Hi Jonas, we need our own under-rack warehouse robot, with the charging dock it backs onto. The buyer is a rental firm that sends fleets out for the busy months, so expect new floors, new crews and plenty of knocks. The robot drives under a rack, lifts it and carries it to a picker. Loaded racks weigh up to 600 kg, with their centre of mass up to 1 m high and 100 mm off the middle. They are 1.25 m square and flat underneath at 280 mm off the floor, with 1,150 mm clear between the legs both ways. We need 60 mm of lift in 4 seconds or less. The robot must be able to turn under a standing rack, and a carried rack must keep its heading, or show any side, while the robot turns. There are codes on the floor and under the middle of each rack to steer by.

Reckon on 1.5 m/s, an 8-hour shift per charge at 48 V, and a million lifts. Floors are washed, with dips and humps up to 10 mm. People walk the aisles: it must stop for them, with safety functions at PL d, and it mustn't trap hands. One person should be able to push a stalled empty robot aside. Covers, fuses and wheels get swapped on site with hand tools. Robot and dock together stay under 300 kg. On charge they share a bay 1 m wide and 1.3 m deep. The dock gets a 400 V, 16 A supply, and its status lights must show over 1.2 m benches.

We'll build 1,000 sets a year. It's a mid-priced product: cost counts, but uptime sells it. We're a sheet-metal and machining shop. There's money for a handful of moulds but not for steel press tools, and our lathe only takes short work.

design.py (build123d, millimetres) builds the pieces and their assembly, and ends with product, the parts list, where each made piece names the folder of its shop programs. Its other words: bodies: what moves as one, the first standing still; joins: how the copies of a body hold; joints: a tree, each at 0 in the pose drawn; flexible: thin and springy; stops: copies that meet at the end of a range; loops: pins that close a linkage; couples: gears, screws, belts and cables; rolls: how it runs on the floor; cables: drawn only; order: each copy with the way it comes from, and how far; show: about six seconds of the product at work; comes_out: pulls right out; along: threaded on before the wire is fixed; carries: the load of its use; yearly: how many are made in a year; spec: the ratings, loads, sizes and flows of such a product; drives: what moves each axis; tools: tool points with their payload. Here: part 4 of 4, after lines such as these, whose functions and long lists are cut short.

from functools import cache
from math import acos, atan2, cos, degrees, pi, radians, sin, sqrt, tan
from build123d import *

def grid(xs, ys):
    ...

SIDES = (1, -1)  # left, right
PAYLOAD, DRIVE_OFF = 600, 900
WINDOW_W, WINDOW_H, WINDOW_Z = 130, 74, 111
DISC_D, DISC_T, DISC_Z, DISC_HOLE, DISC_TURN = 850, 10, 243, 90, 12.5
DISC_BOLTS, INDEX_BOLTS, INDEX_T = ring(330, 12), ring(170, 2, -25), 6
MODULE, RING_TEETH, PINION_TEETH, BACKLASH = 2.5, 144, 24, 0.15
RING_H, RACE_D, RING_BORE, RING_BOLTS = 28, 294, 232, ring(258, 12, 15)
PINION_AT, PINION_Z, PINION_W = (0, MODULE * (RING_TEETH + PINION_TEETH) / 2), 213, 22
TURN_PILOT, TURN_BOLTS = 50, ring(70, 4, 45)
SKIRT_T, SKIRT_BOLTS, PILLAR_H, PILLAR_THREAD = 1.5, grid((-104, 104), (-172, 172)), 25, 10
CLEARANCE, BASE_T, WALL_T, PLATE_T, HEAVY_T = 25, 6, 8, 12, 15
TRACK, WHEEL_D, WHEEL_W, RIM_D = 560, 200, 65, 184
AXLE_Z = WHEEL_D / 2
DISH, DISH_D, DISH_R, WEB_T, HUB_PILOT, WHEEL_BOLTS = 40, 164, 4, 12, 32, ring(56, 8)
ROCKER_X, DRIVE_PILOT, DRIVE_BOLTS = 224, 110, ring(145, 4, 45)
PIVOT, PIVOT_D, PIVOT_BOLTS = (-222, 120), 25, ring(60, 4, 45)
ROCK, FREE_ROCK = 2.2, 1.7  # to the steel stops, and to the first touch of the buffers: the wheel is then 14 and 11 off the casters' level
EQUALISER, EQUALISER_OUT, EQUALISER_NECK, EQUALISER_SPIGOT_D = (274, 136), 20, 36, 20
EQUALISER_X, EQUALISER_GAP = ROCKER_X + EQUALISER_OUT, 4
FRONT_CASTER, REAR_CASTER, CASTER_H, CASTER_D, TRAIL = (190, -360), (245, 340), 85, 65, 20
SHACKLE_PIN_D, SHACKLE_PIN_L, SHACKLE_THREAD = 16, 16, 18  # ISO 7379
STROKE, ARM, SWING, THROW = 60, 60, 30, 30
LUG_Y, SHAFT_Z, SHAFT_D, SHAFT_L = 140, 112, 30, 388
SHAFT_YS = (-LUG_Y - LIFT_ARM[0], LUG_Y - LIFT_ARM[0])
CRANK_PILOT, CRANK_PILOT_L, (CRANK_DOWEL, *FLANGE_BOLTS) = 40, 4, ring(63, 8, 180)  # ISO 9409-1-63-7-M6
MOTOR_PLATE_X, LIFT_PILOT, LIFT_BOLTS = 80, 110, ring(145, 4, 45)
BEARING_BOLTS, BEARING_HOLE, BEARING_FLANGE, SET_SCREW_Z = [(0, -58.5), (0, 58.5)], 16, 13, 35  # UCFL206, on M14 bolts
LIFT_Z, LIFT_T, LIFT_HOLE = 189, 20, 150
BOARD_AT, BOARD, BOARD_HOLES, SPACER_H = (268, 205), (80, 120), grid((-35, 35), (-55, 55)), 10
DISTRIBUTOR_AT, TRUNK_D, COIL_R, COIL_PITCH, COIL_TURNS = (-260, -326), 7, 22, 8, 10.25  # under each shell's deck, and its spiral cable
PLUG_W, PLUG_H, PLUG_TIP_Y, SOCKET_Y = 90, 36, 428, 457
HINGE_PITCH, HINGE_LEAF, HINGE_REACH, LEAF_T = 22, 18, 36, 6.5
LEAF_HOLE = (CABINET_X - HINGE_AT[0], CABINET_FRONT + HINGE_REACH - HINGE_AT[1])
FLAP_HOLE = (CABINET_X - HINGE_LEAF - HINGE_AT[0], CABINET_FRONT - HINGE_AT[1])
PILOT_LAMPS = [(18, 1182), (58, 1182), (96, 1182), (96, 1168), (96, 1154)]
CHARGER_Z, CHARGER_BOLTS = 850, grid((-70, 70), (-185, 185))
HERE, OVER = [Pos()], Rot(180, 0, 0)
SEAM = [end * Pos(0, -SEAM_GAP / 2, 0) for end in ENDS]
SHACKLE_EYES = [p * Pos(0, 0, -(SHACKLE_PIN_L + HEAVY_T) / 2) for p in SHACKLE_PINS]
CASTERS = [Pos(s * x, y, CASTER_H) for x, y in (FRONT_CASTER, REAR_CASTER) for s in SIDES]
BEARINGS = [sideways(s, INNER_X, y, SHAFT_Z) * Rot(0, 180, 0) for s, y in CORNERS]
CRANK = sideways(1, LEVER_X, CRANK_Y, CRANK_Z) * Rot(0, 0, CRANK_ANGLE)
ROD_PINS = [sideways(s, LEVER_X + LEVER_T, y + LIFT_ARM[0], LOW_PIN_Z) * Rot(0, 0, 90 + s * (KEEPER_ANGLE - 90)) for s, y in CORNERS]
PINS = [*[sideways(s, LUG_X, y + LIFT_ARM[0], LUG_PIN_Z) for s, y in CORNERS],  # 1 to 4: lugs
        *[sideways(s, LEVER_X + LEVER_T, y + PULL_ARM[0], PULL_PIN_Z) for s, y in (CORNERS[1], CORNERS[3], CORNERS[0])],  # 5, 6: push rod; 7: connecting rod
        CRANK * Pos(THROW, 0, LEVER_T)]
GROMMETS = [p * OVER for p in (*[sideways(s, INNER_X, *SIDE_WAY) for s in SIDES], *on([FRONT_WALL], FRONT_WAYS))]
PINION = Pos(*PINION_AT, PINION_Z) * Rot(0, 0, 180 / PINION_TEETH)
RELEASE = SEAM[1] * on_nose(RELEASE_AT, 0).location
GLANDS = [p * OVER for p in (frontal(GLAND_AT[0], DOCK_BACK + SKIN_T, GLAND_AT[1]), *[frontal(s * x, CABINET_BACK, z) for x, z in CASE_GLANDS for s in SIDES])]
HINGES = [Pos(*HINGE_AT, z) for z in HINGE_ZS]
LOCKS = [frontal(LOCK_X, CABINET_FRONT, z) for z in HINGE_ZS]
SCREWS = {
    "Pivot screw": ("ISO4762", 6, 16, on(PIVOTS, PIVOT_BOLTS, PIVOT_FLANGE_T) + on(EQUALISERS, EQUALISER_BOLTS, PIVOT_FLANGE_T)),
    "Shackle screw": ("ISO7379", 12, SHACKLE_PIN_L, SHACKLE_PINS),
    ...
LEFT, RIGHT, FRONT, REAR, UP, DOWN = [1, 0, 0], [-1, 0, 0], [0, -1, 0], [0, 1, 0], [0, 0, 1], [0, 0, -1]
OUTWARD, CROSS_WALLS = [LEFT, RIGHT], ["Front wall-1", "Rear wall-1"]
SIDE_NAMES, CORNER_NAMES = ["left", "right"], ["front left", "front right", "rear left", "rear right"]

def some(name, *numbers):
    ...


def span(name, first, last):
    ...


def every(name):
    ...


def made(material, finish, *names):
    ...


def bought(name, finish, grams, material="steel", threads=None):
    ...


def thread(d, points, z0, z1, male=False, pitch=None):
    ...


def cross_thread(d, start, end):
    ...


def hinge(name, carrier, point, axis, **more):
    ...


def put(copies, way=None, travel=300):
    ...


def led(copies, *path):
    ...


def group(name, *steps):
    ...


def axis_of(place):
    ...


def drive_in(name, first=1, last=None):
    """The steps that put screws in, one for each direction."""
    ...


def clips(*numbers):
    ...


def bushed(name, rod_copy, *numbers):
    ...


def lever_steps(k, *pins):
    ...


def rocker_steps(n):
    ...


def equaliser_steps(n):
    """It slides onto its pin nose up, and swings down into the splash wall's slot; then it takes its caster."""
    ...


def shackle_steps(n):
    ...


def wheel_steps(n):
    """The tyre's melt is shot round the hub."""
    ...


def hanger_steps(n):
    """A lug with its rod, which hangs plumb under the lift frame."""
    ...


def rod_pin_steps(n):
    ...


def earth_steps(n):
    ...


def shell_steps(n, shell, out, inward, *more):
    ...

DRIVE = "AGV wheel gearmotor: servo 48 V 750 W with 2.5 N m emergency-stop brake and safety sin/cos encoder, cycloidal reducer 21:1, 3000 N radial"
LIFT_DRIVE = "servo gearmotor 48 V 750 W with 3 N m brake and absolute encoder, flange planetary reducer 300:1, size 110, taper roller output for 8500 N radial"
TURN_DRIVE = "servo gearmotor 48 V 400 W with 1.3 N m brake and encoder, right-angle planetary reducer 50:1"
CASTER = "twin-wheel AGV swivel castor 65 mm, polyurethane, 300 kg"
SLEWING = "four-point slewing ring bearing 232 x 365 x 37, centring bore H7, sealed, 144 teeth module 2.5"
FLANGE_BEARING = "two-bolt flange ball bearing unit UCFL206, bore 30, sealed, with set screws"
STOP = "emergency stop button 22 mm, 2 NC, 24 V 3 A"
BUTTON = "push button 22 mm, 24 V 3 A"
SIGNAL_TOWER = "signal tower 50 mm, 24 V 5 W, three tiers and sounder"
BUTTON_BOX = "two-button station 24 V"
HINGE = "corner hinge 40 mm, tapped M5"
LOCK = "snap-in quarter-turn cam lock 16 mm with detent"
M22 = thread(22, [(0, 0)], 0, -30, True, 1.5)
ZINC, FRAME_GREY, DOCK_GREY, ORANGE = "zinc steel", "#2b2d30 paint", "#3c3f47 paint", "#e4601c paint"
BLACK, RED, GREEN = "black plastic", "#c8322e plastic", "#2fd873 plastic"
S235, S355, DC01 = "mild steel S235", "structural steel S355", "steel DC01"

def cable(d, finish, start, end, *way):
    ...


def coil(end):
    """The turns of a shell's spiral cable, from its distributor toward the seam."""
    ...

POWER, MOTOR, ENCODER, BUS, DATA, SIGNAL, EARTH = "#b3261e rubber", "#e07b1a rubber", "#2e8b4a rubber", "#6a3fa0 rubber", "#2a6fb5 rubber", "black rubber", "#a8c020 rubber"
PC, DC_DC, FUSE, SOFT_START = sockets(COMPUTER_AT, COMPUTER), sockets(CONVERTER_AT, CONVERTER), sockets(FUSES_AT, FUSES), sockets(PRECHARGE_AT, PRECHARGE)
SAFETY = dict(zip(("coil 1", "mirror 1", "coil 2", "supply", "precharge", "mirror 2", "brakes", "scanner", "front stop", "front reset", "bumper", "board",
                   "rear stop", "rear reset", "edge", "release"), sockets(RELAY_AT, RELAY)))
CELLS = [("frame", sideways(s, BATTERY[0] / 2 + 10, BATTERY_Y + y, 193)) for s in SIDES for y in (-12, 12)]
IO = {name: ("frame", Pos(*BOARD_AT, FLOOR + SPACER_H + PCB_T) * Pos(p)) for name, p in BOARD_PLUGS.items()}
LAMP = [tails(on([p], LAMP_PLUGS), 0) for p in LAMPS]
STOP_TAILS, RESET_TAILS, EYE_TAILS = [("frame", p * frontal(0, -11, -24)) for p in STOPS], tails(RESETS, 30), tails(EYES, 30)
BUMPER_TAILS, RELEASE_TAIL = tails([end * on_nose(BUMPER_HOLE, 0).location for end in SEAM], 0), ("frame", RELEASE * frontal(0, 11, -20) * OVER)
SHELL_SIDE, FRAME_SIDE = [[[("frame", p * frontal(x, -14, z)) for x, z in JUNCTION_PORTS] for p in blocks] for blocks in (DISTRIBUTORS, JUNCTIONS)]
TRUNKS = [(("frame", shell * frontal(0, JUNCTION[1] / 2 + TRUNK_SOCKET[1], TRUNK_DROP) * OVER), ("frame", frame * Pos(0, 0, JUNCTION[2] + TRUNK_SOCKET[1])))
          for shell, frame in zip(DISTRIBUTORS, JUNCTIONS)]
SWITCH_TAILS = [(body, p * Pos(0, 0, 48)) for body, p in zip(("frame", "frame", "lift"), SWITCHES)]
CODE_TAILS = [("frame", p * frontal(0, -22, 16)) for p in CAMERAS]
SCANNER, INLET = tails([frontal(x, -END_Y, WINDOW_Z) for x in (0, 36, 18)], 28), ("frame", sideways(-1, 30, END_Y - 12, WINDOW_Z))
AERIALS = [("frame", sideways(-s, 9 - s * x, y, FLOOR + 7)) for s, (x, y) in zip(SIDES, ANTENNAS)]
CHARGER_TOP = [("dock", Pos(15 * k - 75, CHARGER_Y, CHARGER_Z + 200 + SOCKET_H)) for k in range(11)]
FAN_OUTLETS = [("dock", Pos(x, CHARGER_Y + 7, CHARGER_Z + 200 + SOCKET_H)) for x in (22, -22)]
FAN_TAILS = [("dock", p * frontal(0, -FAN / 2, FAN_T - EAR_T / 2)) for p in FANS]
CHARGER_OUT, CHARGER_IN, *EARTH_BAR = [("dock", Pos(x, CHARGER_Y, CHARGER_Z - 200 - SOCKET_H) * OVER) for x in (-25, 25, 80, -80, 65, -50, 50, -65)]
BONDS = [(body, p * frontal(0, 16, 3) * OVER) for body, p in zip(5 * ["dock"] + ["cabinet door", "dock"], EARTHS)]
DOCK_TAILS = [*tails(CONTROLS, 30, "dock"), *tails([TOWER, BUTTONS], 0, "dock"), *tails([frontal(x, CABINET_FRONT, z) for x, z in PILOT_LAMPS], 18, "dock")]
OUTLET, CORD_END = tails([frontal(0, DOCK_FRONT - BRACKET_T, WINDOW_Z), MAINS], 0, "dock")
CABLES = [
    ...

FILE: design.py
    cable(4, SIGNAL, SCANNER[1], SAFETY["scanner"], (19, -316, 82), (25, -238, 109), (37, -173, 148), (33, -2, 151), (73, 165, 135), (121, 224, 96)),
    cable(4, SIGNAL, FRAME_SIDE[0][0], SAFETY["front stop"], (-200, -279, 90), (-149, -255, 92), (-103, -171, 63), (-92, -98, 42), (-82, -55, 37), (-80, 0, 37), (-78, 50, 37), (-50, 86, 38), (0, 88, 38), (50, 87, 38), (100, 88, 48), (137, 97, 74)),
    cable(4, SIGNAL, FRAME_SIDE[1][0], SAFETY["rear stop"], (193, 200, 134)),
    cable(3, SIGNAL, FRAME_SIDE[0][1], SAFETY["front reset"], (-229, -255, 59), (-203, -267, 69), (-141, -254, 93), (-114, -170, 63), (-98, -105, 47), (-80, -55, 42), (-77, 0, 42), (-75, 48, 42), (-47, 83, 43), (0, 84, 43), (50, 83, 43), (105, 94, 44), (140, 124, 64), (151, 151, 87)),
    cable(3, SIGNAL, FRAME_SIDE[1][1], SAFETY["rear reset"], (235, 182, 114)),
    cable(3, SIGNAL, FRAME_SIDE[0][4], SAFETY["bumper"], (-207, -270, 54), (-145, -259, 88), (-124, -200, 70), (-105, -97, 40), (-88, -55, 35), (-86, 0, 35), (-84, 52, 35), (-53, 90, 35), (0, 93, 35), (50, 92, 35), (105, 98, 39), (136, 116, 63)),
    cable(3, SIGNAL, FRAME_SIDE[1][4], SAFETY["edge"], (198, 195, 110)),
    cable(3, SIGNAL, FRAME_SIDE[1][5], SAFETY["release"], (163, 208, 92)),
    cable(3, SIGNAL, FRAME_SIDE[1][2], CELLS[1], (253, 192, 119), (240, 221, 131), (229, 261, 155), (225, 294, 172), (203, 326, 186)),
    # Sensors, radio and lamps
    cable(4, DATA, SCANNER[0], PC[2], (0, -370, 105)),
    cable(4, DATA, FRAME_SIDE[0][2], PC[1], (-240, -235, 47), (-197, -272, 65), (-67, -331, 95)),
    cable(4, DATA, CODE_TAILS[0], PC[7], (19, -180, 150), (13, -267, 103)),
    cable(4, DATA, CODE_TAILS[1], PC[8], (-42, -65, 115), (-40, -155, 148), (-5, -235, 118)),
    cable(3, SIGNAL, AERIALS[0], PC[4], (209, -262, 50), (110, -294, 66)),
    cable(3, SIGNAL, AERIALS[1], PC[0], (-247, -183, 43), (-216, -254, 52), (-91, -332, 82)),
    cable(3, SIGNAL, IO["lift down"], SWITCH_TAILS[0], (205, 170, 107), (155, 130, 135), (145, 50, 155), (105, -20, 170), (70, -85, 175), (55, -170, 165), (25, -235, 101), (-35, -290, 90)),
    cable(3, SIGNAL, IO["lift up"], SWITCH_TAILS[1], (205, 175, 110), (170, 140, 145), (147, 60, 160), (115, -21, 165), (65, -100, 155), (40, -170, 155), (25, -220, 120), (-20, -290, 90)),
    cable(3, SIGNAL, IO["home"], SWITCH_TAILS[2], (227, 199, 86), (194, 191, 112), (74, 175, 123), (-9, 103, 138), (-76, 28, 169)),
    cable(3, SIGNAL, IO["front lamps"], FRAME_SIDE[0][3], (192, 170, 105), (142, 120, 58), (105, 86, 40), (50, 88, 44), (0, 89, 44), (-49, 87, 45), (-82, 50, 42), (-84, 0, 42), (-86, -55, 42), (-96, -121, 54), (-106, -169, 66), (-146, -262, 91), (-230, -255, 62)),
    cable(3, SIGNAL, IO["rear lamps"], FRAME_SIDE[1][3], (259, 177, 100)),
    # The shells' own leads
    cable(TRUNK_D, SIGNAL, *TRUNKS[0], *coil(SEAM[0]), (-298, -202, 170)),
    cable(TRUNK_D, SIGNAL, *TRUNKS[1], *coil(SEAM[1]), (301, 203, 170), (291, 209, 115)),
    cable(4, SIGNAL, STOP_TAILS[0], SHELL_SIDE[0][0], (100, -412, 158), (0, -410, 165), (-125, -408, 165), (-182, -397, 170), (-215, -380, 185)),
    cable(3, SIGNAL, RESET_TAILS[0], SHELL_SIDE[0][1], (-124, -400, 191), (-175, -379, 194), (-223, -358, 196)),
    cable(4, DATA, EYE_TAILS[0], SHELL_SIDE[0][2], (-44, -405, 194), (-115, -390, 200), (-167, -378, 204), (-184, -374, 205), (-216, -365, 208)),
    cable(4, SIGNAL, STOP_TAILS[1], SHELL_SIDE[1][0], (-77, 418, 159), (125, 413, 157), (164, 407, 160), (182, 397, 163), (193, 387, 167)),
    cable(3, SIGNAL, RESET_TAILS[1], SHELL_SIDE[1][1], (117, 412, 141), (165, 410, 138), (170, 403, 143), (182, 392, 149)),
    cable(3, SIGNAL, EYE_TAILS[1], SHELL_SIDE[1][2], (63, 417, 198), (99, 412, 199), (165, 407, 205), (197, 391, 207)),
    cable(3, SIGNAL, LAMP[1][0], SHELL_SIDE[0][3], (-242, -379, 186)),
    cable(3, SIGNAL, LAMP[0][0], LAMP[1][1], (153, -389, 175), (70, -395, 174), (-180, -385, 178)),
    cable(3, SIGNAL, LAMP[3][0], SHELL_SIDE[1][3], (232, 391, 181)),
    cable(3, SIGNAL, LAMP[3][1], LAMP[2][0], (206, 388, 179), (170, 404, 175), (108, 412, 173), (-38, 414, 170), (-132, 410, 171), (-167, 406, 174), (-209, 390, 179)),
    cable(3, SIGNAL, BUMPER_TAILS[0], SHELL_SIDE[0][4], (-110, -431, 73), (-140, -431, 102), (-176, -407, 136), (-212, -395, 170)),
    cable(3, SIGNAL, BUMPER_TAILS[1], SHELL_SIDE[1][4], (1, 450, 37), (82, 439, 58), (131, 420, 91), (181, 408, 133), (221, 391, 175), (246, 373, 194)),
    cable(3, SIGNAL, RELEASE_TAIL, SHELL_SIDE[1][5], (-202, 411, 100), (-162, 409, 126), (-100, 412, 157), (-25, 413, 165), (94, 416, 173), (157, 409, 180), (203, 392, 185), (240, 380, 192)),
    # Dock
    cable(10, SIGNAL, CORD_END, CHARGER_IN, (170, 730, 110), (200, 730, 280), (200, 725, 385), (200, 700, 427), (200, 665, 440), (200, 645, 440), (200, 625, 440), (200, 608, 440), (181, 570, 451), (133, 565, 485), (65, 585, 545), (31, 570, 583), (25, 540, 590), (25, 524, 590), (25, 506, 590), (25, 490, 590), (25, 458, 605)),
    cable(10, POWER, CHARGER_OUT, OUTLET, (-25, 458, 605), (-25, 490, 590), (-25, 506, 590), (-25, 524, 590), (-25, 540, 590), (-24, 574, 572), (-20, 588, 520), (0, 578, 220), (0, 555, 130)),
    cable(4, SIGNAL, CHARGER_TOP[1], DOCK_TAILS[0], (-80, 370, 1140)),
    cable(4, SIGNAL, CHARGER_TOP[2], DOCK_TAILS[1], (-45, 355, 1140)),
    cable(4, SIGNAL, CHARGER_TOP[4], DOCK_TAILS[2], (-15, 370, 1135)),
    cable(4, SIGNAL, CHARGER_TOP[3], DOCK_TAILS[3], (-40, 494, 1092), (-40, 531, 1093)),
    cable(4, SIGNAL, CHARGER_TOP[7], DOCK_TAILS[4], (40, 494, 1092), (40, 531, 1093)),
    cable(3, SIGNAL, CHARGER_TOP[5], DOCK_TAILS[5], (0, 355, 1140)),
    cable(3, SIGNAL, CHARGER_TOP[6], DOCK_TAILS[6], (25, 395, 1120), (45, 330, 1155)),
    cable(3, SIGNAL, CHARGER_TOP[8], DOCK_TAILS[7], (60, 390, 1115), (80, 325, 1155)),
    cable(3, SIGNAL, CHARGER_TOP[9], DOCK_TAILS[8], (75, 395, 1115), (90, 325, 1145)),
    cable(3, SIGNAL, CHARGER_TOP[10], DOCK_TAILS[9], (110, 390, 1105), (110, 330, 1130)),
    *[cable(3, SIGNAL, outlet, fan) for outlet, fan in zip(FAN_OUTLETS, FAN_TAILS)],
    # Protective earth
    cable(4, EARTH, EARTH_BAR[0], BONDS[0], (95, 493, 600)),
    cable(4, EARTH, EARTH_BAR[1], BONDS[1], (-95, 493, 600)),
    cable(4, EARTH, CHARGER_TOP[0], BONDS[2], (-79, 440, 1110)),
    cable(4, EARTH, EARTH_BAR[2], BONDS[3], (70, 494, 591), (70, 526, 590)),
    cable(4, EARTH, EARTH_BAR[3], BONDS[4], (-78, 420, 571)),
    cable(4, EARTH, EARTH_BAR[4], BONDS[5], (45, 415, 592), (20, 350, 585), (20, 290, 595), (60, 255, 635)),  # hangs in a loop, which the open door takes up
    cable(4, EARTH, EARTH_BAR[5], BONDS[6], (-70, 492, 591), (-70, 523, 590), (-76, 550, 319), (-68, 583, 70)),
]

product = {
    "name": "Warehouse autonomous mobile robot with lifting turntable, at its charging dock",
    "yearly": 1000,
    "pieces": {
        **made("PC-ABS", "#92938f plastic", "Front shell", "Rear shell"),
        **made("PC-ABS", "#35373a plastic", "Fascia"),
        **made("PC-ABS", "#e4601c plastic", "End panel"),
        **made("PC", "#7df5c0 plastic", "Left lens", "Right lens"),
        **made("aluminium 6061-T6", "#2e2e30 paint", "Disc"),
        **made("rubber NBR", "#4d4d4d rubber", "Grip mat", "Rest pad"),
        **made("TPU", "#a3202c rubber", "Tyre"),  # polyurethane of 92 Shore A
        **made("aluminium A356", FRAME_GREY, "Wheel hub"),
        **made(S235, FRAME_GREY, "Base plate", "Side wall", "Front wall", "Rear wall", "Guide shelf", "Battery shelf", "Motor plate", "Splash wall", "Stop lug", "Rail gusset", "Deck rail",
               "Rocker plate", "Rocker pad", "Rocker foot", "Rocker boss", "Equaliser plate", "Equaliser pad"),
        **made(S355, ZINC, "Lever shaft", "Lever", "Lift rod", "Push rod", "Connecting rod", "Lift lug", "Shackle"),
        **made(S235, ZINC, "Index ring", "Shell bracket", "Pin keeper"),
        **made("aluminium 5052-H32", "black paint", "Lift skirt"),
        **made("alloy steel 42CrMo4", "blackened steel", "Pivot pin", "Equaliser pin", "Link pin", "Rod pin", "Crank", "Pinion"),
        **made("hardened shaft steel", "steel", "Guide post"),
        **made("aluminium 6061-T6", "aluminium", "Lift frame", "Cabinet stile"),
        **made("aluminium 5052-H32", "aluminium", "Camera bridge", "Amplifier plate"),
        **made(S235, "black paint", "End bracket"),
        **made("FR4", "green plastic", "Control board", "Lamp board"),
        **made(S235, DOCK_GREY, "Dock base", "Dock mast", "Dock upright", "Dock rail", "Dock strut", "Guard rail", "Guard arm", "Guard tab", "Mast cap", "Head plate"),
        **made(DC01, DOCK_GREY, "Left case", "Right case", "Cabinet floor", "Cabinet hood", "Cabinet door"),
        **made(DC01, ORANGE, "Lower panel", "Flank panel", "Back panel", "Left shoulder", "Right shoulder", "Mast cover"),
        **made(S235, ORANGE, "Kick strip"),
        **{name: {"bought": f"{standard} {'' if standard == 'TAPPING' else 'M'}{d}x{length}", "finish": "blackened steel" if name == "Disc screw" else ZINC}
           for name, (standard, d, length, _) in SCREWS.items()},
        "Shackle screw": bought("shoulder screw ISO 7379, shoulder 16 x 16, thread M12, with thread lock", "blackened steel", 76,
                                threads=thread(12, [(0, 0)], -SHACKLE_PIN_L, -SHACKLE_PIN_L - SHACKLE_THREAD, True)),
        "Shackle bush": bought("PTFE-lined wrapped bush 16 x 18 x 15", "bronze", 6, "bronze"),
        "Drive gearmotor": bought(DRIVE, "black paint", 8200, threads=thread(8, DRIVE_BOLTS, 0, -15)),
        "Drive output": bought(DRIVE, "steel", 1300, threads=thread(8, WHEEL_BOLTS, 0, -17)),
        "Lift gearmotor": bought(LIFT_DRIVE, "black paint", 9800, threads=thread(8, LIFT_BOLTS, 0, -14)),
        "Lift output": bought(LIFT_DRIVE, "steel", 1400, threads=thread(6, FLANGE_BOLTS, 0, -14)),
        "Turn gearmotor": bought(TURN_DRIVE, "black paint", 3400, threads=thread(5, TURN_BOLTS, 0, -14)),
        "Turn output": bought(TURN_DRIVE, "steel", 140, threads=thread(5, [(0, 0)], PINION_W - 0.5, PINION_W - 14)),
        "Slewing inner ring": bought(SLEWING, "steel", 5000),
        "Slewing gear ring": bought(SLEWING, "steel", 6800, threads=thread(8, DISC_BOLTS, RING_H, RING_H - 20)),
        "Caster plate": bought(CASTER, ZINC, 420),
        "Caster nut": bought("serrated flange nut DIN 6923 M8", ZINC, 7, threads=thread(8, [(0, 0)], 0, 8)),
        "Caster fork": bought(CASTER, ZINC, 450),
        "Caster wheel": bought(CASTER, "#55585a plastic", 380, "polyurethane"),
        "Bearing housing": bought(FLANGE_BEARING, "#2f5d8a paint", 730, "cast iron"),
        "Bearing nut": bought("serrated flange nut DIN 6923 M14", ZINC, 34, threads=thread(14, [(0, 0)], 0, 14)),
        "Bearing washer": {"bought": "ISO7089 M14", "finish": ZINC},
        "Bearing inner ring": bought(FLANGE_BEARING, "steel", 200, threads=[cross_thread(6, (0, 22, SET_SCREW_Z), (0, SHAFT_D / 2, SET_SCREW_Z))]),
        "Guide bushing": bought("polymer-lined linear plain bearing 20, round flange, tandem (FJUMT-01-20)", "aluminium", 130, "aluminium"),
        "Link bush": bought("PTFE-lined wrapped bush 20 x 23 x 12", "bronze", 9, "bronze"),
        "Pivot bush": bought("PTFE-lined flange bush 25 x 28 x 16.5", "bronze", 20, "bronze"),
        "Link circlip": {**bought("circlip DIN 471 20 x 1.2", "blackened steel", 1.5, "spring steel"), "flexible": True},
        "Pivot circlip": {**bought("circlip DIN 471 25 x 1.2", "blackened steel", 2, "spring steel"), "flexible": True},
        "Dowel": bought("half-length grooved pin ISO 8745 6 x 16", "steel", 3.5),
        "Pinion washer": bought("shaft end washer 5.3 x 25 x 2", ZINC, 7),
        "Buffer": bought("rubber buffer 40 x 20, 70 Shore A, M8 stud cut to 6", "black rubber", 55, "rubber", thread(8, [(0, 0)], 0, -BASE_T, True)),
        "Door stop": bought("self-adhesive rubber bumper 12 x 5.5", "black rubber", 1, "rubber"),
        "Grommet": bought("oval push-in grommet 60 x 44", "black rubber", 6, "rubber"),
        "Spacer": bought("hexagon spacer M3 x 10, male and female", "brass", 2, "brass", thread(3, [(0, 0)], 0, -BASE_T, True) + thread(3, [(0, 0)], SPACER_H, SPACER_H - 8)),
        "Skirt pillar": bought("hexagon spacer M5 x 25, male and female", ZINC, 11,
                               threads=thread(5, [(0, 0)], 0, -PILLAR_THREAD, True) + thread(5, [(0, 0)], PILLAR_H, PILLAR_H - PILLAR_THREAD)),
        "Proximity switch": bought("inductive proximity switch M12 x 1, range 4 mm, 24 V PNP", "brass", 25, "brass", thread(12, [(0, 0)], 0, 42, True, 1)),
        "Switch nut": {"bought": "ISO4035 M12x1"},
        "Panel nut": bought("panel nut M22 x 1.5", BLACK, 3, "PA6", thread(22, [(0, 0)], 0, 6, False, 1.5)),
        "Battery": bought("LiFePO4 battery 48 V 35 Ah, 70 A lasting, 220 A for 5 s, with BMS protection, shunt and charge counter, CAN, thermistor, fuse and charge contactor", "#27466e paint", 17000),
        "Servo amplifier": bought("servo amplifier 30 to 60 V, 25 A rated, 96 A peak, CAN, brake output with its own supply and release input, safe torque off, stop-ramp (SS1) and limited-speed inputs, encoder output", "aluminium", 330, "aluminium"),
        "Navigation computer": bought("fanless navigation computer 24 V 15 W with inertial sensor and Wi-Fi radio", "aluminium", 550, "aluminium"),
        "Converter": bought("DC-DC converter 48 V to 24 V 150 W, fused", "aluminium", 300, "aluminium"),
        "Fuse block": bought("MIDI fuse block 58 V 200 A with minus bar, slow fuses 2 x 60 A and 2 x 30 A", BLACK, 260, "PA6"),
        "Safety relay": bought("configurable safety relay 24 V, PL e, six two-channel inputs, reset inputs, contactor monitoring, four safe outputs 4 A with safe off-delay, module bus", "#e8c31e plastic", 280, "PA6"),
        "Motion monitor": bought("safe motion expansion module 24 V, PL e, two sin/cos encoder inputs (SS1, SLS, SDI), eight safe outputs 0.5 A, CAN", "#e8c31e plastic", 200, "PA6"),
        "Contactor": bought("sealed DC contactor 48 V 150 A, 300 A for 30 s, with mirror contact, coil 24 V with suppressor", BLACK, 220, "PA6"),
        "Precharge relay": bought("precharge relay 48 V 10 A with 10 ohm pulse resistor and voltage-reached contact, coil 24 V", BLACK, 90, "PA6"),
        "Antenna": bought("Wi-Fi stub antenna with M6 stud", BLACK, 30, "ABS", thread(6, [(0, 0)], 0, -BASE_T, True)),
        "Code camera": bought("code-reading camera with ring lamp 24 V 4 W, Ethernet", BLACK, 150, "aluminium"),
        "Front camera": bought("panel camera M22 with four lamps 24 V 2 W", BLACK, 35, "ABS", M22),
        "Laser scanner": bought("safety laser scanner 24 V 4 W, PL d, four switched sets of warning and protective fields", BLACK, 420, "PC"),
        "Front bumper": bought("pressure-sensitive foam safety bumper 24 V, PL d, made to size", "#92938f rubber", 40, "foam"),
        "Safety edge": bought("pressure-sensitive safety edge 15 x 20, 24 V, PL d, self-adhesive", "black rubber", 120, "rubber EPDM"),
        "Brake release switch": bought("selector switch 22 mm, 2 NO and 2 NC, 24 V 3 A", BLACK, 32, "PA6", M22),
        "Charge socket": bought("AGV charge socket 60 V 60 A, two poles and pilot", BLACK, 300, "PA6"),
        "Charge plug": bought("AGV floating charge plug 60 V 60 A, two poles and pilot", BLACK, 600, "PA6"),
        "Stop button": bought(STOP, "#e8c31e plastic", 35, "PA6", M22),
        "Stop mushroom": bought(STOP, RED, 15, "PA6"),
        "Dock stop button": bought(STOP + ", plain bezel", BLACK, 30, "PA6", M22),
        "Dock stop mushroom": bought(STOP + ", plain bezel", RED, 15, "PA6"),
        "Reset button": bought("red " + BUTTON, BLACK, 22, "PA6", M22),
        "Reset cap": bought("red " + BUTTON, RED, 4, "PA6"),
        "Power button": bought("latching " + BUTTON, BLACK, 22, "PA6", M22),
        "Power cap": bought("latching " + BUTTON, BLACK, 4, "PA6"),
        "Cover socket": bought("passive distributor, six keyed M8 sockets to one 17-pole M12, 30 V 1.5 A", BLACK, 50, "PA6"),
        "Shell distributor": bought("passive distributor, six keyed M8 sockets to one 17-pole M12, 30 V 1.5 A, on a bonding foot", BLACK, 50, "ABS"),
        "Cabinet fan": bought("axial fan 60 x 60 x 25, 24 V 3 W, 45 m3/h, 80 Pa", BLACK, 65, "PBT-GF30"),
        "Earth stud": {"bought": "STUD M5x10", "finish": DOCK_GREY},
        "Ring terminal": bought("crimp ring terminal M5, 2.5 mm2", ZINC, 1, "copper"),
        "Earth nut": bought("serrated flange nut DIN 6923 M5", ZINC, 2, threads=thread(5, [(0, 0)], 0, 5)),
        "Start button": bought("green " + BUTTON, BLACK, 22, "PA6", M22),
        "Start cap": bought("green " + BUTTON, "#1c7f68 plastic", 4, "PA6"),
        "Selector": bought("selector switch 22 mm, 24 V 3 A", BLACK, 28, "PA6", M22),
        "Pilot lamp": bought("snap-in LED pilot lamp 8 mm 24 V", "#c9f58c plastic", 2, "PC"),
        "Cable gland": bought("cable gland M22 x 1.5 with strain relief, seals for 4 to 11 mm", BLACK, 14, "PA6", thread(22, [(0, 0)], 0, -12, True, 1.5)),
        "Mains plug": bought("mains plug IEC 60309 400 V 16 A with earth", "white plastic", 160, "PA6"),
        "Charger": bought("enclosed battery charger 48 V 30 A with fuse, earth stud and 24 V control and fan terminals", "aluminium", 6500, "aluminium", thread(5, CHARGER_BOLTS, 0, 12)),
        "Tower stem": bought(SIGNAL_TOWER, BLACK, 70, "PC"),
        "Red tier": bought(SIGNAL_TOWER, "#8a1c30 plastic", 50, "PC"),
        "Amber tier": bought(SIGNAL_TOWER, "#e3951c plastic", 50, "PC"),
        "Green tier": bought(SIGNAL_TOWER, "#3df0b0 plastic", 50, "PC"),
        "Tower sounder": bought(SIGNAL_TOWER, BLACK, 60, "PC"),
        "Button box": bought(BUTTON_BOX, "white plastic", 120, "ABS"),
        "Black button": bought(BUTTON_BOX, BLACK, 6, "ABS"),
        "Green button": bought(BUTTON_BOX, GREEN, 8, "ABS"),
        "Hinge leaf": bought(HINGE, "black paint", 45, "zinc", [cross_thread(5, (*LEAF_HOLE, z), (LEAF_HOLE[0] + LEAF_T, LEAF_HOLE[1], z)) for z in (-HINGE_PITCH / 2, HINGE_PITCH / 2)]),
        "Hinge flap": bought(HINGE, "black paint", 40, "zinc", [cross_thread(5, (*FLAP_HOLE, z), (FLAP_HOLE[0], FLAP_HOLE[1] - 6, z)) for z in (-HINGE_PITCH / 2, HINGE_PITCH / 2)]),
        "Lock barrel": bought(LOCK, "chrome", 8, "PA6"),
        "Lock cam": bought(LOCK, "chrome", 18),
    },
    "bodies": {
        "frame": ["Base plate-1"],
        **{f"{side} rocker": [*[f"{name}-{n}" for name in ("Rocker plate", "Rocker pad", "Rocker foot", "Rocker boss", "Drive gearmotor", "Caster plate")], *span("Pivot bush", 2 * n - 1, 2 * n),
                              f"Shackle screw-{2 * n - 1}", *span("Drive screw", 4 * n - 3, 4 * n), *span("Caster screw", 4 * n - 3, 4 * n), *span("Caster nut", 4 * n - 3, 4 * n)]
           for n, side in enumerate(SIDE_NAMES, 1)},
        **{f"{side} equaliser": [f"Equaliser plate-{n - 2}", f"Equaliser pad-{n - 2}", f"Rocker boss-{n}", f"Caster plate-{n}", *span("Pivot bush", 2 * n - 1, 2 * n),
                                 f"Shackle screw-{2 * n - 4}", *span("Caster screw", 4 * n - 3, 4 * n), *span("Caster nut", 4 * n - 3, 4 * n)]
           for n, side in enumerate(SIDE_NAMES, 3)},
        **{f"{side} shackle": [f"Shackle-{n}", *span("Shackle bush", 2 * n - 1, 2 * n)] for n, side in enumerate(SIDE_NAMES, 1)},
        **{f"{side} wheel": [f"Drive output-{n}", f"Wheel hub-{n}", f"Tyre-{n}", *span("Wheel screw", 8 * n - 7, 8 * n)] for n, side in enumerate(SIDE_NAMES, 1)},
        **{f"{corner} swivel": [f"Caster fork-{n}"] for n, corner in enumerate(CORNER_NAMES, 1)},
        **{f"{corner} caster": [f"Caster wheel-{n}"] for n, corner in enumerate(CORNER_NAMES, 1)},
        "lift crank": ["Crank-1", "Lift output-1", "Dowel-5", "Link pin-8", "Link circlip-8", *every("Crank screw")],
        "connecting rod": ["Connecting rod-1", *some("Link bush", 7, 8)],
        "push rod": ["Push rod-1", *some("Link bush", 5, 6)],
        "front levers": ["Lever shaft-1", *some("Lever", 1, 2), *some("Bearing inner ring", 1, 2), *some("Set screw", 1, 2),
                         *some("Link pin", 5, 7), *some("Link circlip", 5, 7), *some("Rod pin", 1, 2), *some("Pin keeper", 1, 2), *some("Keeper screw", 1, 2)],
        "rear levers": ["Lever shaft-2", *some("Lever", 3, 4), *some("Bearing inner ring", 3, 4), *some("Set screw", 3, 4),
                        "Link pin-6", "Link circlip-6", *some("Rod pin", 3, 4), *some("Pin keeper", 3, 4), *some("Keeper screw", 3, 4)],
        **{f"{corner} rod": [f"Lift rod-{n}", *some("Link bush", n, n + 8)] for n, corner in enumerate(CORNER_NAMES, 1)},
        "lift": ["Lift frame-1", *span("Lift lug", 1, 4), *span("Link pin", 1, 4), *span("Link circlip", 1, 4), *span("Guide post", 1, 2), "Turn gearmotor-1", "Slewing inner ring-1",
                 *span("Dowel", 1, 4), "Lift skirt-1", *span("Skirt pillar", 1, 4), *every("Skirt screw"),
                 "Proximity switch-3", "Switch nut-3", *every("Lug screw"), *every("Post screw"), *every("Ring screw"), *every("Turn motor screw")],
        "pinion": ["Pinion-1", "Turn output-1", "Pinion washer-1", "Pinion screw-1"],
        "turntable": ["Disc-1", "Slewing gear ring-1", "Index ring-1", *span("Grip mat", 1, 4), *every("Disc screw"), *every("Index screw")],
        "dock": [*[f"{name}-1" for name in ("Dock base", "Head plate", "Charge plug", "Back panel", "Cabinet floor", "Mains plug", "Left shoulder", "Right shoulder", "Mast cover", "Left case", "Right case",
                                            "Cabinet hood", "Charger", "Dock stop button", "Dock stop mushroom", "Start button", "Start cap", "Selector", "Tower stem", "Red tier",
                                            "Amber tier", "Green tier", "Tower sounder", "Button box", "Black button", "Green button")],
                 *[copy for name in ("Dock upright", "Dock rail", "Dock strut", "Guard rail", "Guard tab", "Mast cap", "Lower panel", "Kick strip", "Flank panel", "Cabinet fan", "Hinge leaf", "Door stop") for copy in span(name, 1, 2)],
                 *[copy for name in ("Dock mast", "Guard arm", "Cabinet stile") for copy in span(name, 1, 4)], *span("Pilot lamp", 1, len(PILOT_LAMPS)), *span("Panel nut", 7, 16),
                 *span("Cable gland", 1, len(GLANDS)), *span("Earth stud", 1, 5), *span("Earth nut", 1, 5), *some("Ring terminal", 1, 2, 3, 4, 5, 7),
                 *[copy for name in ("Panel", "Plug", "Stile", "Cabinet", "Floor", "Charger", "Fan", "Leaf", "Earth", "Tower") for copy in every(name + " screw")]],
        "cabinet door": ["Cabinet door-1", *span("Hinge flap", 1, 2), *span("Lock barrel", 1, 2), *every("Door screw"), "Earth stud-6", "Ring terminal-6", "Earth nut-6"],
        "lower lock": ["Lock cam-1"],
        "upper lock": ["Lock cam-2"],
    },
    "joins": [
        *[["Base plate-1", wall, "weld"] for wall in (*span("Side wall", 1, 2), *CROSS_WALLS, "Motor plate-1")],  # MAG fillet welds throughout
        *[[a, b, "weld"] for a, b in grid(span("Side wall", 1, 2), CROSS_WALLS)],
        ["Motor plate-1", "Front wall-1", "weld"],
        *[join for n in (1, 2) for join in (
            [f"Guide shelf-{n}", CROSS_WALLS[n - 1], "weld"], [f"Battery shelf-{n}", "Rear wall-1", "weld"], [f"Battery shelf-{n}", f"Side wall-{n}", "weld"],
            [f"Rocker plate-{n}", f"Rocker pad-{n}", "weld"], [f"Rocker plate-{n}", f"Rocker boss-{n}", "weld"], [f"Rocker plate-{n}", f"Rocker foot-{n}", "weld"],
            [f"Splash wall-{n}", "Base plate-1", "weld"], [f"Splash wall-{n}", f"Side wall-{n}", "weld"], [f"Stop lug-{n}", f"Side wall-{n}", "weld"],
            [f"Equaliser plate-{n}", f"Equaliser pad-{n}", "weld"], [f"Equaliser plate-{n}", f"Rocker boss-{n + 2}", "weld"], [f"Deck rail-{n}", f"Splash wall-{n}", "weld"],
            [f"Door stop-{n}", "Cabinet stile-3", "glue"],
            [f"Tyre-{n}", f"Wheel hub-{n}", "overmould"], [f"Rest pad-{n}", f"Guide bushing-{n}", "glue"],
            ["Dock base-1", f"Dock upright-{n}", "weld"], [f"Dock strut-{n}", f"Dock upright-{n}", "weld"], [f"Dock strut-{n}", f"Dock mast-{n}", "weld"],
            ["Dock rail-1", f"Dock mast-{n}", "weld"], ["Dock rail-2", f"Dock mast-{n}", "weld"], ["Guard rail-2", f"Dock mast-{n}", "weld"],
            [f"Guard tab-{n}", f"Guard arm-{n}", "weld"], [f"Mast cap-{n}", f"Dock mast-{n}", "weld"], [f"Mast cap-{n}", f"Dock mast-{n + 2}", "weld"])],
        *[join for n in (1, 2, 3, 4) for join in (
            [f"Lever-{n}", f"Lever shaft-{(n + 1) // 2}", "weld"],
            [f"Rail gusset-{n}", CROSS_WALLS[(n - 1) // 2], "weld"], [f"Rail gusset-{n}", f"Deck rail-{2 - n % 2}", "weld"],
            [f"Pivot bush-{2 * n - 1}", f"Rocker boss-{n}", "press"], [f"Pivot bush-{2 * n}", f"Rocker boss-{n}", "press"],
            [f"Shackle bush-{n}", f"Shackle-{(n + 1) // 2}", "press"], [f"Grip mat-{n}", "Disc-1", "glue"],
            ["Dock base-1", f"Dock mast-{n}", "weld"], ["Guard rail-1", f"Guard arm-{n}", "weld"], ["Guard rail-2", f"Guard arm-{n}", "weld"])],
        *[[f"Link pin-{n}", seat, "press"] for n, seat in enumerate([*span("Lift lug", 1, 4), *some("Lever", 2, 4, 1), "Crank-1"], 1)],
        *[[f"Dowel-{n}", seat, "press"] for n, seat in enumerate([*span("Lift lug", 1, 4), "Crank-1"], 1)],
        *[[f"Link bush-{n}", eye, "press"] for n, eye in enumerate(span("Lift rod", 1, 4) + 2 * ["Push rod-1"] + 2 * ["Connecting rod-1"] + span("Lift rod", 1, 4), 1)],
        *[[f"{trim}-{n}", shell, "glue"] for n, shell in enumerate(("Front shell-1", "Rear shell-1"), 1) for trim in ("Left lens", "Right lens", "Fascia", "Shell distributor")],  # elastic adhesive
        ["Front bumper-1", "Front shell-1", "glue"], ["Safety edge-1", "Rear shell-1", "glue"],
        *[[f"Grommet-{n}", wall, "press"] for n, wall in enumerate([*some("Side wall", 1, 2), *some("Front wall", 1, 1)], 1)],  # ribs on them grip
        *[[f"Earth stud-{n}", f"{sheet}-1", "press"] for n, sheet in enumerate(("Left case", "Right case", "Cabinet hood", "Back panel", "Cabinet floor", "Cabinet door"), 1)],  # self-clinching: the sheet flows round a knurled head
        *[[lamp, "Cabinet hood-1", "snap"] for lamp in span("Pilot lamp", 1, len(PILOT_LAMPS))],
        *[[lock, "Cabinet door-1", "snap"] for lock in span("Lock barrel", 1, 2)],
    ],

    "joints": [
        # The rockers reach their ends only on an uneven floor.
        *[hinge(f"{side} rocker", "frame", (s * ROCKER_X, *PIVOT), LEFT, range=[-ROCK, ROCK], holds_by="load") for s, side in zip(SIDES, SIDE_NAMES)],
        *[hinge(f"{side} equaliser", "frame", (s * EQUALISER_X, *EQUALISER), LEFT) for s, side in zip(SIDES, SIDE_NAMES)],
        *[hinge(f"{side} shackle", f"{side} rocker", p.position, LEFT) for side, p in zip(SIDE_NAMES, SHACKLE_EYES[::2])],
        *[hinge(f"{side} wheel", f"{side} rocker", (s * TRACK / 2, 0, AXLE_Z), LEFT) for s, side in zip(SIDES, SIDE_NAMES)],
        *[hinge(f"{corner} swivel", carrier, p.position, UP) for corner, carrier, p in zip(CORNER_NAMES, ("left rocker", "right rocker", "left equaliser", "right equaliser"), CASTERS)],
        *[hinge(f"{corner} caster", f"{corner} swivel", (p.position.X, p.position.Y - TRAIL, CASTER_D / 2), LEFT) for corner, p in zip(CORNER_NAMES, CASTERS)],
        hinge("lift crank", "frame", CRANK.position, RIGHT, range=[0, 180]),  # its pin swings under the axis
        hinge("connecting rod", "lift crank", PINS[7].position, LEFT),
        hinge("front levers", "frame", (0, SHAFT_YS[0], SHAFT_Z), LEFT),
        hinge("rear levers", "frame", (0, SHAFT_YS[1], SHAFT_Z), LEFT),
        hinge("push rod", "front levers", PINS[4].position, LEFT),
        *[hinge(f"{corner} rod", corner.split()[0] + " levers", p.position, LEFT) for corner, p in zip(CORNER_NAMES, ROD_PINS)],
        # The stroke is 60, ended by the crank's dead centres; the range's extra 0.2 at each end is no travel
        {"name": "lift", "type": "slide", "on": "frame", "moves": "lift", "at": [0, 0, LIFT_Z], "axis": UP, "range": [-0.2, STROKE + 0.2]},
        hinge("turntable", "lift", (0, 0, DISC_Z), UP),
        hinge("pinion", "lift", PINION.position, UP),
        # No guide joins robot and dock: the dock is anchored to the floor and the robot drives off its plug. The anchors are left out
        {"name": "undock", "type": "slide", "on": "frame", "moves": "dock", "at": [0, SOCKET_Y, WINDOW_Z], "axis": REAR, "range": [0, DRIVE_OFF], "comes_out": True},
        hinge("cabinet door", "dock", HINGES[0].position, UP, range=[0, 110], holds_by="hand", after={"lower lock": 90, "upper lock": 90}),
        # The locks turn a quarter, between stops inside them; the buttons and the selector move too, but have no joints here
        *[hinge(name, "cabinet door", p.position, FRONT, holds_by=[f"Lock barrel-{n}", f"Lock cam-{n}"]) for n, (name, p) in enumerate(zip(("lower lock", "upper lock"), LOCKS), 1)],
    ],
    # The rocker's foot squeezes a rubber buffer by 3 mm before steel meets steel.
    "stops": [{"joint": f"{side} rocker", "at": angle, "between": [f"Rocker plate-{n}", stop]}
              for n, side in enumerate(SIDE_NAMES, 1) for angle, stop in ((-ROCK, "Base plate-1"), (ROCK, f"Stop lug-{n}"))],
    "loops": [
        *[{"between": [f"{side} shackle", f"{side} equaliser"], "at": p.position, "axis": LEFT} for side, p in zip(SIDE_NAMES, SHACKLE_EYES[1::2])],
        {"between": ["connecting rod", "front levers"], "at": PINS[6].position, "axis": LEFT},
        {"between": ["push rod", "rear levers"], "at": PINS[5].position, "axis": LEFT},
        *[{"between": [f"{corner} rod", "lift"], "at": p.position, "axis": LEFT} for corner, p in zip(CORNER_NAMES, PINS)],
    ],
    # The motor turns the pinion, and the pinion the ring; here the drive is given at the turntable and the pinion follows it
    "couples": [{"follows": "pinion", "drive": "turntable", "ratio": -RING_TEETH / PINION_TEETH, "between": ["Pinion-1", "Slewing gear ring-1"]}],
    "rolls": {"along": FRONT, "wheels": [["left wheel", "Tyre-1"], ["right wheel", "Tyre-2"],
                                         *[[f"{corner} caster", f"Caster wheel-{n}"] for n, corner in enumerate(CORNER_NAMES, 1)]]},
    "drives": [
        *[{"joint": f"{side} wheel", "by": [f"Drive gearmotor-{n}", f"Drive output-{n}"], "rated": 39.3, "peak": 145, "speed": 1146, "brake": True} for n, side in enumerate(SIDE_NAMES, 1)],
        {"joint": "lift crank", "by": ["Lift gearmotor-1", "Lift output-1"], "rated": 260, "peak": 420, "speed": 60, "brake": True},  # the reducer's ratings
        {"joint": "turntable", "by": ["Turn gearmotor-1", "Turn output-1"], "rated": 180, "peak": 360, "speed": 60, "brake": True},
    ],
    "tools": [{"on": "Disc-1", "at": [0, 0, DISC_Z + DISC_T], "payload_kg": PAYLOAD}],
    "carries": [{"on": span("Grip mat", 1, 4), "newtons": round(PAYLOAD * 9.81)}],
    # Rails
    #   Mains 400 V 16 A: plug, two glands, then the charger's fuse and earth stud. Both case halves, the floor, the hood, the door, the back
    #   panel and the welded frame have an earth wire each; the other panels cover only sheathed cable. Every cable enters the cabinet by a gland.
    #   Charge 48 V 30 A: charger, charge plug, charge socket, the battery's charge contactor. The pilot pin starts it.
    #   Dock control 24 V 1 A: from the charger to its stop, start and selector, five pilot lamps, tower, button box and two fans.
    #   The fans draw 35 m3/h in at the slots under the charger and out through the hood's back: its 125 W of loss warm the air by 11 K.
    #   Drives 48 V, 55 A rated, 192 A for 2 s with both wheels at their peak: battery, contactors 1 and 2 in series, fuse block (10 mm2, which
    #   that peak warms by 4 K); a slow 60 A fuse and 6 mm2 to each wheel's amplifier, 30 A and 4 mm2 to the other two.
    #   Logic 24 V 6 A: the converter, on the battery's fused outlet, feeds the computer (1.3 A at most with the scanner and three cameras, which
    #   it supplies by their data cables), the control board (0.3 A with switches and lamps; 2 A fuse), the safety relay (0.6 A with its coils
    #   and the motion monitor) and amplifier 4, from which the bus cables pass it to the other three (0.4 A, for their logic only).
    #   Brakes 24 V, 2 A with all four open: a safe output of the safety relay, to amplifier 1, from which three jumpers of 0.5 mm2 pass it
    #   to the others, and from nowhere else. An amplifier's 24 V socket has separate poles for brake and logic.
    #   3.3 V 0.5 A: made on the control board.
    # Amplifiers 1 to 4 drive the left wheel, lift, turntable and right wheel: an orange cable each for motor and brake, a green one for the
    # encoder. The violet CAN bus runs from the control board through the amplifiers to the computer; a second one from the computer past the
    # motion monitor (status only) to the battery's BMS, which reports counted charge, current, cell voltages, temperature, faults and the dock's pilot.
    # Safe inputs. Relay: two stop buttons, bumper, safety edge, scanner, brake release. Motion monitor: both wheels' sin/cos encoders.
    # Safe outputs. Relay, four: contactor 1, contactor 2, precharge, brakes' supply. Motion monitor, seven of eight: safe torque off A and B,
    # stop ramp, limited speed, brake release (these five in the yellow cable through the amplifiers), and two that choose the scanner's field.
    # Every stop is a safe stop 1: the motors ramp down at 1.2 m/s2 and the monitor watches the ramp; at standstill it cuts torque, and the
    # relay the brakes' supply. Only if the ramp is missed or the supply fails do the brakes close at speed: 1050 N, a laden friction of 0.41.
    # Emergency stop (two buttons, front bumper, rear safety edge): both contactors then drop too, and it latches until a reset button is pressed.
    # Protective stop (scanner): the warning field slows the robot; the protective field stops it, leaves the contactors closed, and clears by
    # itself 2 s after the field is free. The measured speed chooses the field: 0.3 m to 0.3 m/s, 0.9 m to 1.2, 1.3 m to 1.5 and 2.1 m to 2 m/s.
    # The robot flashes red and starts at 0.1 m/s for the first 200, which covers the wedges ahead of its corners that the scanner doesn't see.
    # The monitor takes speed and direction from the encoders, with no word from the computer. While the wheels' mean speed is rearward it allows
    # 0.1 m/s, and stops the robot above that. It reverses only to dock, and then stops in 8 mm, within the safety edge's depth.
    # Start: both mirror contacts must report open contactors; contactor 1 closes, the precharge relay fills the amplifiers' capacitors
    # through 10 ohm across contactor 2 (5 A at most), then contactor 2 closes.
    # Brake release: the switch in the tail keeps torque and contactors off and opens the wheel brakes, so that one person can push the robot.
    # By the BMS's count the robot docks at 30% of charge, and its drives shut down at 10%, which leaves the power for that; a flat battery
    # is woken by a portable charger on the charge socket.
    # The power button switches the battery's BMS. Each shell's leads end at the distributor under its own deck; from there one spiral cable,
    # whose coil is 80 long at rest and 380 drawn out, plugs into the frame's cover socket.
    # The lift's two limit switches and the turntable's home switch go to inputs of the control board. The robot has no fan.
    # The front shell's leads cross the base plate behind the camera bridge, clear of the floor camera's window.
    "cables": CABLES,
    # The harness is laid and tied before the lift frame goes on, and the dock's before its panels; frames are coated between welding and
    # fitting; each bought unit comes whole, though its parts are listed. These steps are left out
    "order": [
        put("Base plate-1"), put(span("Side wall", 1, 2), UP), put(CROSS_WALLS, UP), put("Motor plate-1", UP),
        put(span("Battery shelf", 1, 2), REAR), put(span("Guide shelf", 1, 2), UP), put("Stop lug-1", LEFT), put("Stop lug-2", RIGHT), put(span("Splash wall", 1, 2), UP),
        put(span("Rail gusset", 1, 4), UP), put(span("Deck rail", 1, 2), UP),
        *[put(f"Grommet-{n}", axis_of(p), 15) for n, p in enumerate(GROMMETS, 1)],
        put(span("Proximity switch", 1, 2), FRONT, 40), put(span("Switch nut", 1, 2), FRONT, 40),
        group("cameras", put("Camera bridge-1"), put("Code camera-1", UP), put("Code camera-2", DOWN), *drive_in("Camera screw")), put("@cameras", UP),
        put(span("End bracket", 1, 2), UP), *drive_in("Bridge screw"), *drive_in("Foot screw"),
        led(["Safety relay-1", "Motion monitor-1"], (0, -55, 0), (0, 0, 200)),
        put(["Navigation computer-1", "Converter-1", "Precharge relay-1", *span("Contactor", 1, 2)], UP), led("Fuse block-1", (-10, 0, 0), (0, 0, 200)), put(every("Module screw"), UP),
        put([*span("Spacer", 1, 4)], UP), led("Control board-1", (0, 0, 10), (100, 0, 0)), *drive_in("Board screw"),
        put(["Pivot pin-1", "Equaliser pin-1"], LEFT, 20), put(["Pivot pin-2", "Equaliser pin-2"], RIGHT, 20), *drive_in("Pivot screw"),
        # The shafts lie in a setting fixture on the base plate, level and parallel, while the bearings' bolts are drawn up to 135 N m.
        *lever_steps(0, 5, 7), *lever_steps(1, 6),
        *[put(span(name, 2 * n - 1, 2 * n), axis_of(p * OVER), 42) for n, p in enumerate(BEARINGS, 1) for name in ("Bearing washer", "Bearing screw")],
        *[led(span("Bearing nut", 2 * n - 1, 2 * n), Plane(p).z_dir * 18.3, (0, 40, 0), (0, 0, 200)) for n, p in enumerate(BEARINGS, 1)],
        put(span("Cover socket", 1, 2), UP), *drive_in("Junction screw"), put(every("Set screw"), UP), *[led(f"Buffer-{n}", (0, 0, 8), (s * 100, 0, 0)) for n, s in enumerate(SIDES, 1)],
        put(span("Guide bushing", 1, 2), UP), put(span("Rest pad", 1, 2), UP),
        led(["Lift gearmotor-1", "Lift output-1"], (-40, 0, 0), (0, 0, 200)), *drive_in("Lift motor screw"),
        group("crank", put("Crank-1"), put("Link pin-8", LEFT, 20), put("Dowel-5", RIGHT, 20)), put("@crank", LEFT), *drive_in("Crank screw"),
        bushed("connecting rod", "Connecting rod-1", 7, 8), led("@connecting rod", (17, 0, 0), (0, 0, 200)),
        bushed("push rod", "Push rod-1", 5, 6), led("@push rod", (-17, 0, 0), (0, 0, 200)), *clips(5, 6, 7, 8),
        *rocker_steps(1), *rocker_steps(2), *equaliser_steps(1), *equaliser_steps(2),
        put("Amplifier plate-1", UP), put(span("Servo amplifier", 1, 4), UP), *drive_in("Amplifier screw"),
        group("lift", put("Lift frame-1"), put(span("Guide post", 1, 2), DOWN, 30), *drive_in("Post screw"),
              *[step for n in (1, 2, 3, 4) for step in hanger_steps(n)], *drive_in("Lug screw"),
              put(["Turn gearmotor-1", "Turn output-1"], DOWN), *drive_in("Turn motor screw"), put("Proximity switch-3", UP, 50), put("Switch nut-3", UP, 50)),
        # On its rest pads the frame holds each rod's eye in line with its lever's.
        put("@lift", UP), put(every("Guide screw"), UP, 50), *[step for n in (1, 2, 3, 4) for step in rod_pin_steps(n)], *drive_in("Keeper screw"),
        *[led(f"Buffer-{n}", (0, 0, -8), (s * 100, 0, 0)) for n, s in enumerate(SIDES, 3)], *shackle_steps(1), *shackle_steps(2),
        *wheel_steps(1), *wheel_steps(2), *drive_in("Wheel screw"),
        put(span("Antenna", 1, 2), UP), put(some("Shell bracket", 1, 4), LEFT, 60), put(some("Shell bracket", 2, 3), RIGHT, 60), *drive_in("Bracket screw"),
        put(span("Skirt pillar", 1, 4), UP, 20), put(["Slewing inner ring-1", "Slewing gear ring-1"], UP, 60), *drive_in("Ring screw"),
        put("Pinion-1", UP, 50), put("Pinion washer-1", UP, 20), *drive_in("Pinion screw"), put("Lift skirt-1", UP, 80), *drive_in("Skirt screw"),
        put("Laser scanner-1", FRONT, 60), put("Charge socket-1", REAR, 60), *drive_in("End screw"), put("Battery-1", UP), *drive_in("Battery screw"),
        group("disc", put("Disc-1"), put(span("Grip mat", 1, 4), UP, 20), put("Index ring-1", DOWN, 20), *drive_in("Index screw")), put("@disc", UP, 60), *drive_in("Disc screw"),
        # The shells slide on and off under the lowered disc. Each stops 300 short, where its cover socket lies open and takes the spiral cable's plug.
        *shell_steps(1, "Front shell-1", FRONT, REAR, put("Front bumper-1", FRONT, 30)),
        *shell_steps(2, "Rear shell-1", REAR, FRONT, put("Safety edge-1", REAR, 100),
                     put("Brake release switch-1", axis_of(RELEASE), 50), put("Panel nut-17", axis_of(RELEASE * OVER), 40)), *drive_in("Flank screw"),
        group("dock", put("Dock base-1"), put([*span("Dock mast", 1, 4), *span("Dock upright", 1, 2)], UP, 30), put([*span("Dock rail", 1, 2), *span("Dock strut", 1, 2)], FRONT),
              put(span("Mast cap", 1, 2), UP, 30), put("Guard rail-2", FRONT), put(span("Guard arm", 1, 4), FRONT), put("Guard rail-1", FRONT), put(span("Guard tab", 1, 2), FRONT),
              put("Ring terminal-7", REAR), *drive_in("Earth screw"),
              group("head", put("Head plate-1"), put("Charge plug-1", FRONT, 30), *drive_in("Plug screw")), put("@head", FRONT),
              put([*span("Lower panel", 1, 2), "Left shoulder-1", "Right shoulder-1"], FRONT), put(span("Kick strip", 1, 2), FRONT, 30),
              put("Flank panel-1", LEFT, 30), put("Flank panel-2", RIGHT, 30),
              group("back", put("Back panel-1"), *earth_steps(4), put("Cable gland-1", REAR, 30), put("Panel nut-10", FRONT, 30)), put("@back", REAR), put("Mast cover-1", REAR), *drive_in("Panel screw"),
              group("cabinet", put("Charger-1"), put(["Left case-1", "Right case-1"], REAR), *drive_in("Charger screw"), *earth_steps(1), *earth_steps(2),
                    put(span("Cable gland", 2, len(GLANDS)), REAR, 30), put(span("Panel nut", 11, 16), FRONT, 30),
                    group("floor", put("Cabinet floor-1"), *earth_steps(5)), put("@floor", DOWN), *drive_in("Floor screw"),
                    group("door", put("Cabinet door-1"), *earth_steps(6), *[put([f"Hinge flap-{n}", f"Hinge leaf-{n}"], FRONT, 60) for n in (1, 2)], *drive_in("Door screw"),
                          put(span("Lock barrel", 1, 2), FRONT, 40), put(span("Lock cam", 1, 2), REAR, 50)),  # only the tongue goes on from behind
                    put("@door", FRONT), *drive_in("Leaf screw"), put(span("Cabinet stile", 1, 4), UP, 800), put(span("Door stop", 1, 2), LEFT, 40),
                    group("hood", put("Cabinet hood-1"), *earth_steps(3), put(["Dock stop button-1", "Dock stop mushroom-1"], FRONT, 40), put("Panel nut-7", REAR, 40),
                          put(["Start button-1", "Start cap-1"], FRONT, 40), put("Panel nut-8", REAR, 40), put("Selector-1", FRONT, 40), put("Panel nut-9", REAR, 40),
                          put(span("Pilot lamp", 1, len(PILOT_LAMPS)), FRONT, 30), put(span("Cabinet fan", 1, 2), DOWN, 80), *drive_in("Fan screw")),
                    put("@hood", UP, 100), *drive_in("Cabinet screw")),
              put("@cabinet", FRONT), put(every("Stile screw"), DOWN, 60),
              put(["Tower stem-1", "Red tier-1", "Amber tier-1", "Green tier-1", "Tower sounder-1"], UP, 30), put(["Button box-1", "Black button-1", "Green button-1"], UP, 30),
              *drive_in("Tower screw")),
        put("@dock", REAR), put("Mains plug-1", UP),
    ],
    "show": [
        {"move": {"roll": DRIVE_OFF, "undock": DRIVE_OFF}, "seconds": 1.6},
        {"move": {"lift crank": 180}, "seconds": 1.2},
        {"move": {"turntable": 90}, "seconds": 1.2},
        {"move": {"lift crank": 0}, "seconds": 1.2},
        {"move": {"roll": 0, "undock": 0}, "seconds": 1.6},
    ],
    # 155 kg for the robot and 60 kg for the dock. As drawn they weigh 182 and 65.
    # Mean draw over a shift: 80 W for logic and brakes, 55 W for loaded runs (30% of the time, 1.2 m/s), 16 W for empty ones (30%, 1.5 m/s),
    # 29 W for starts, lifts and turns. Eight hours take 1440 of the battery's 1680 Wh.
    "spec": {"grams": 215000, "volts": 48, "watts": 180, "run_hours": 8,
             "work": [{"drive": "lift crank", "by": "motor", "out": "lift", "travel": STROKE, "newtons": round(PAYLOAD * 9.81), "rated": 260000}]},
}
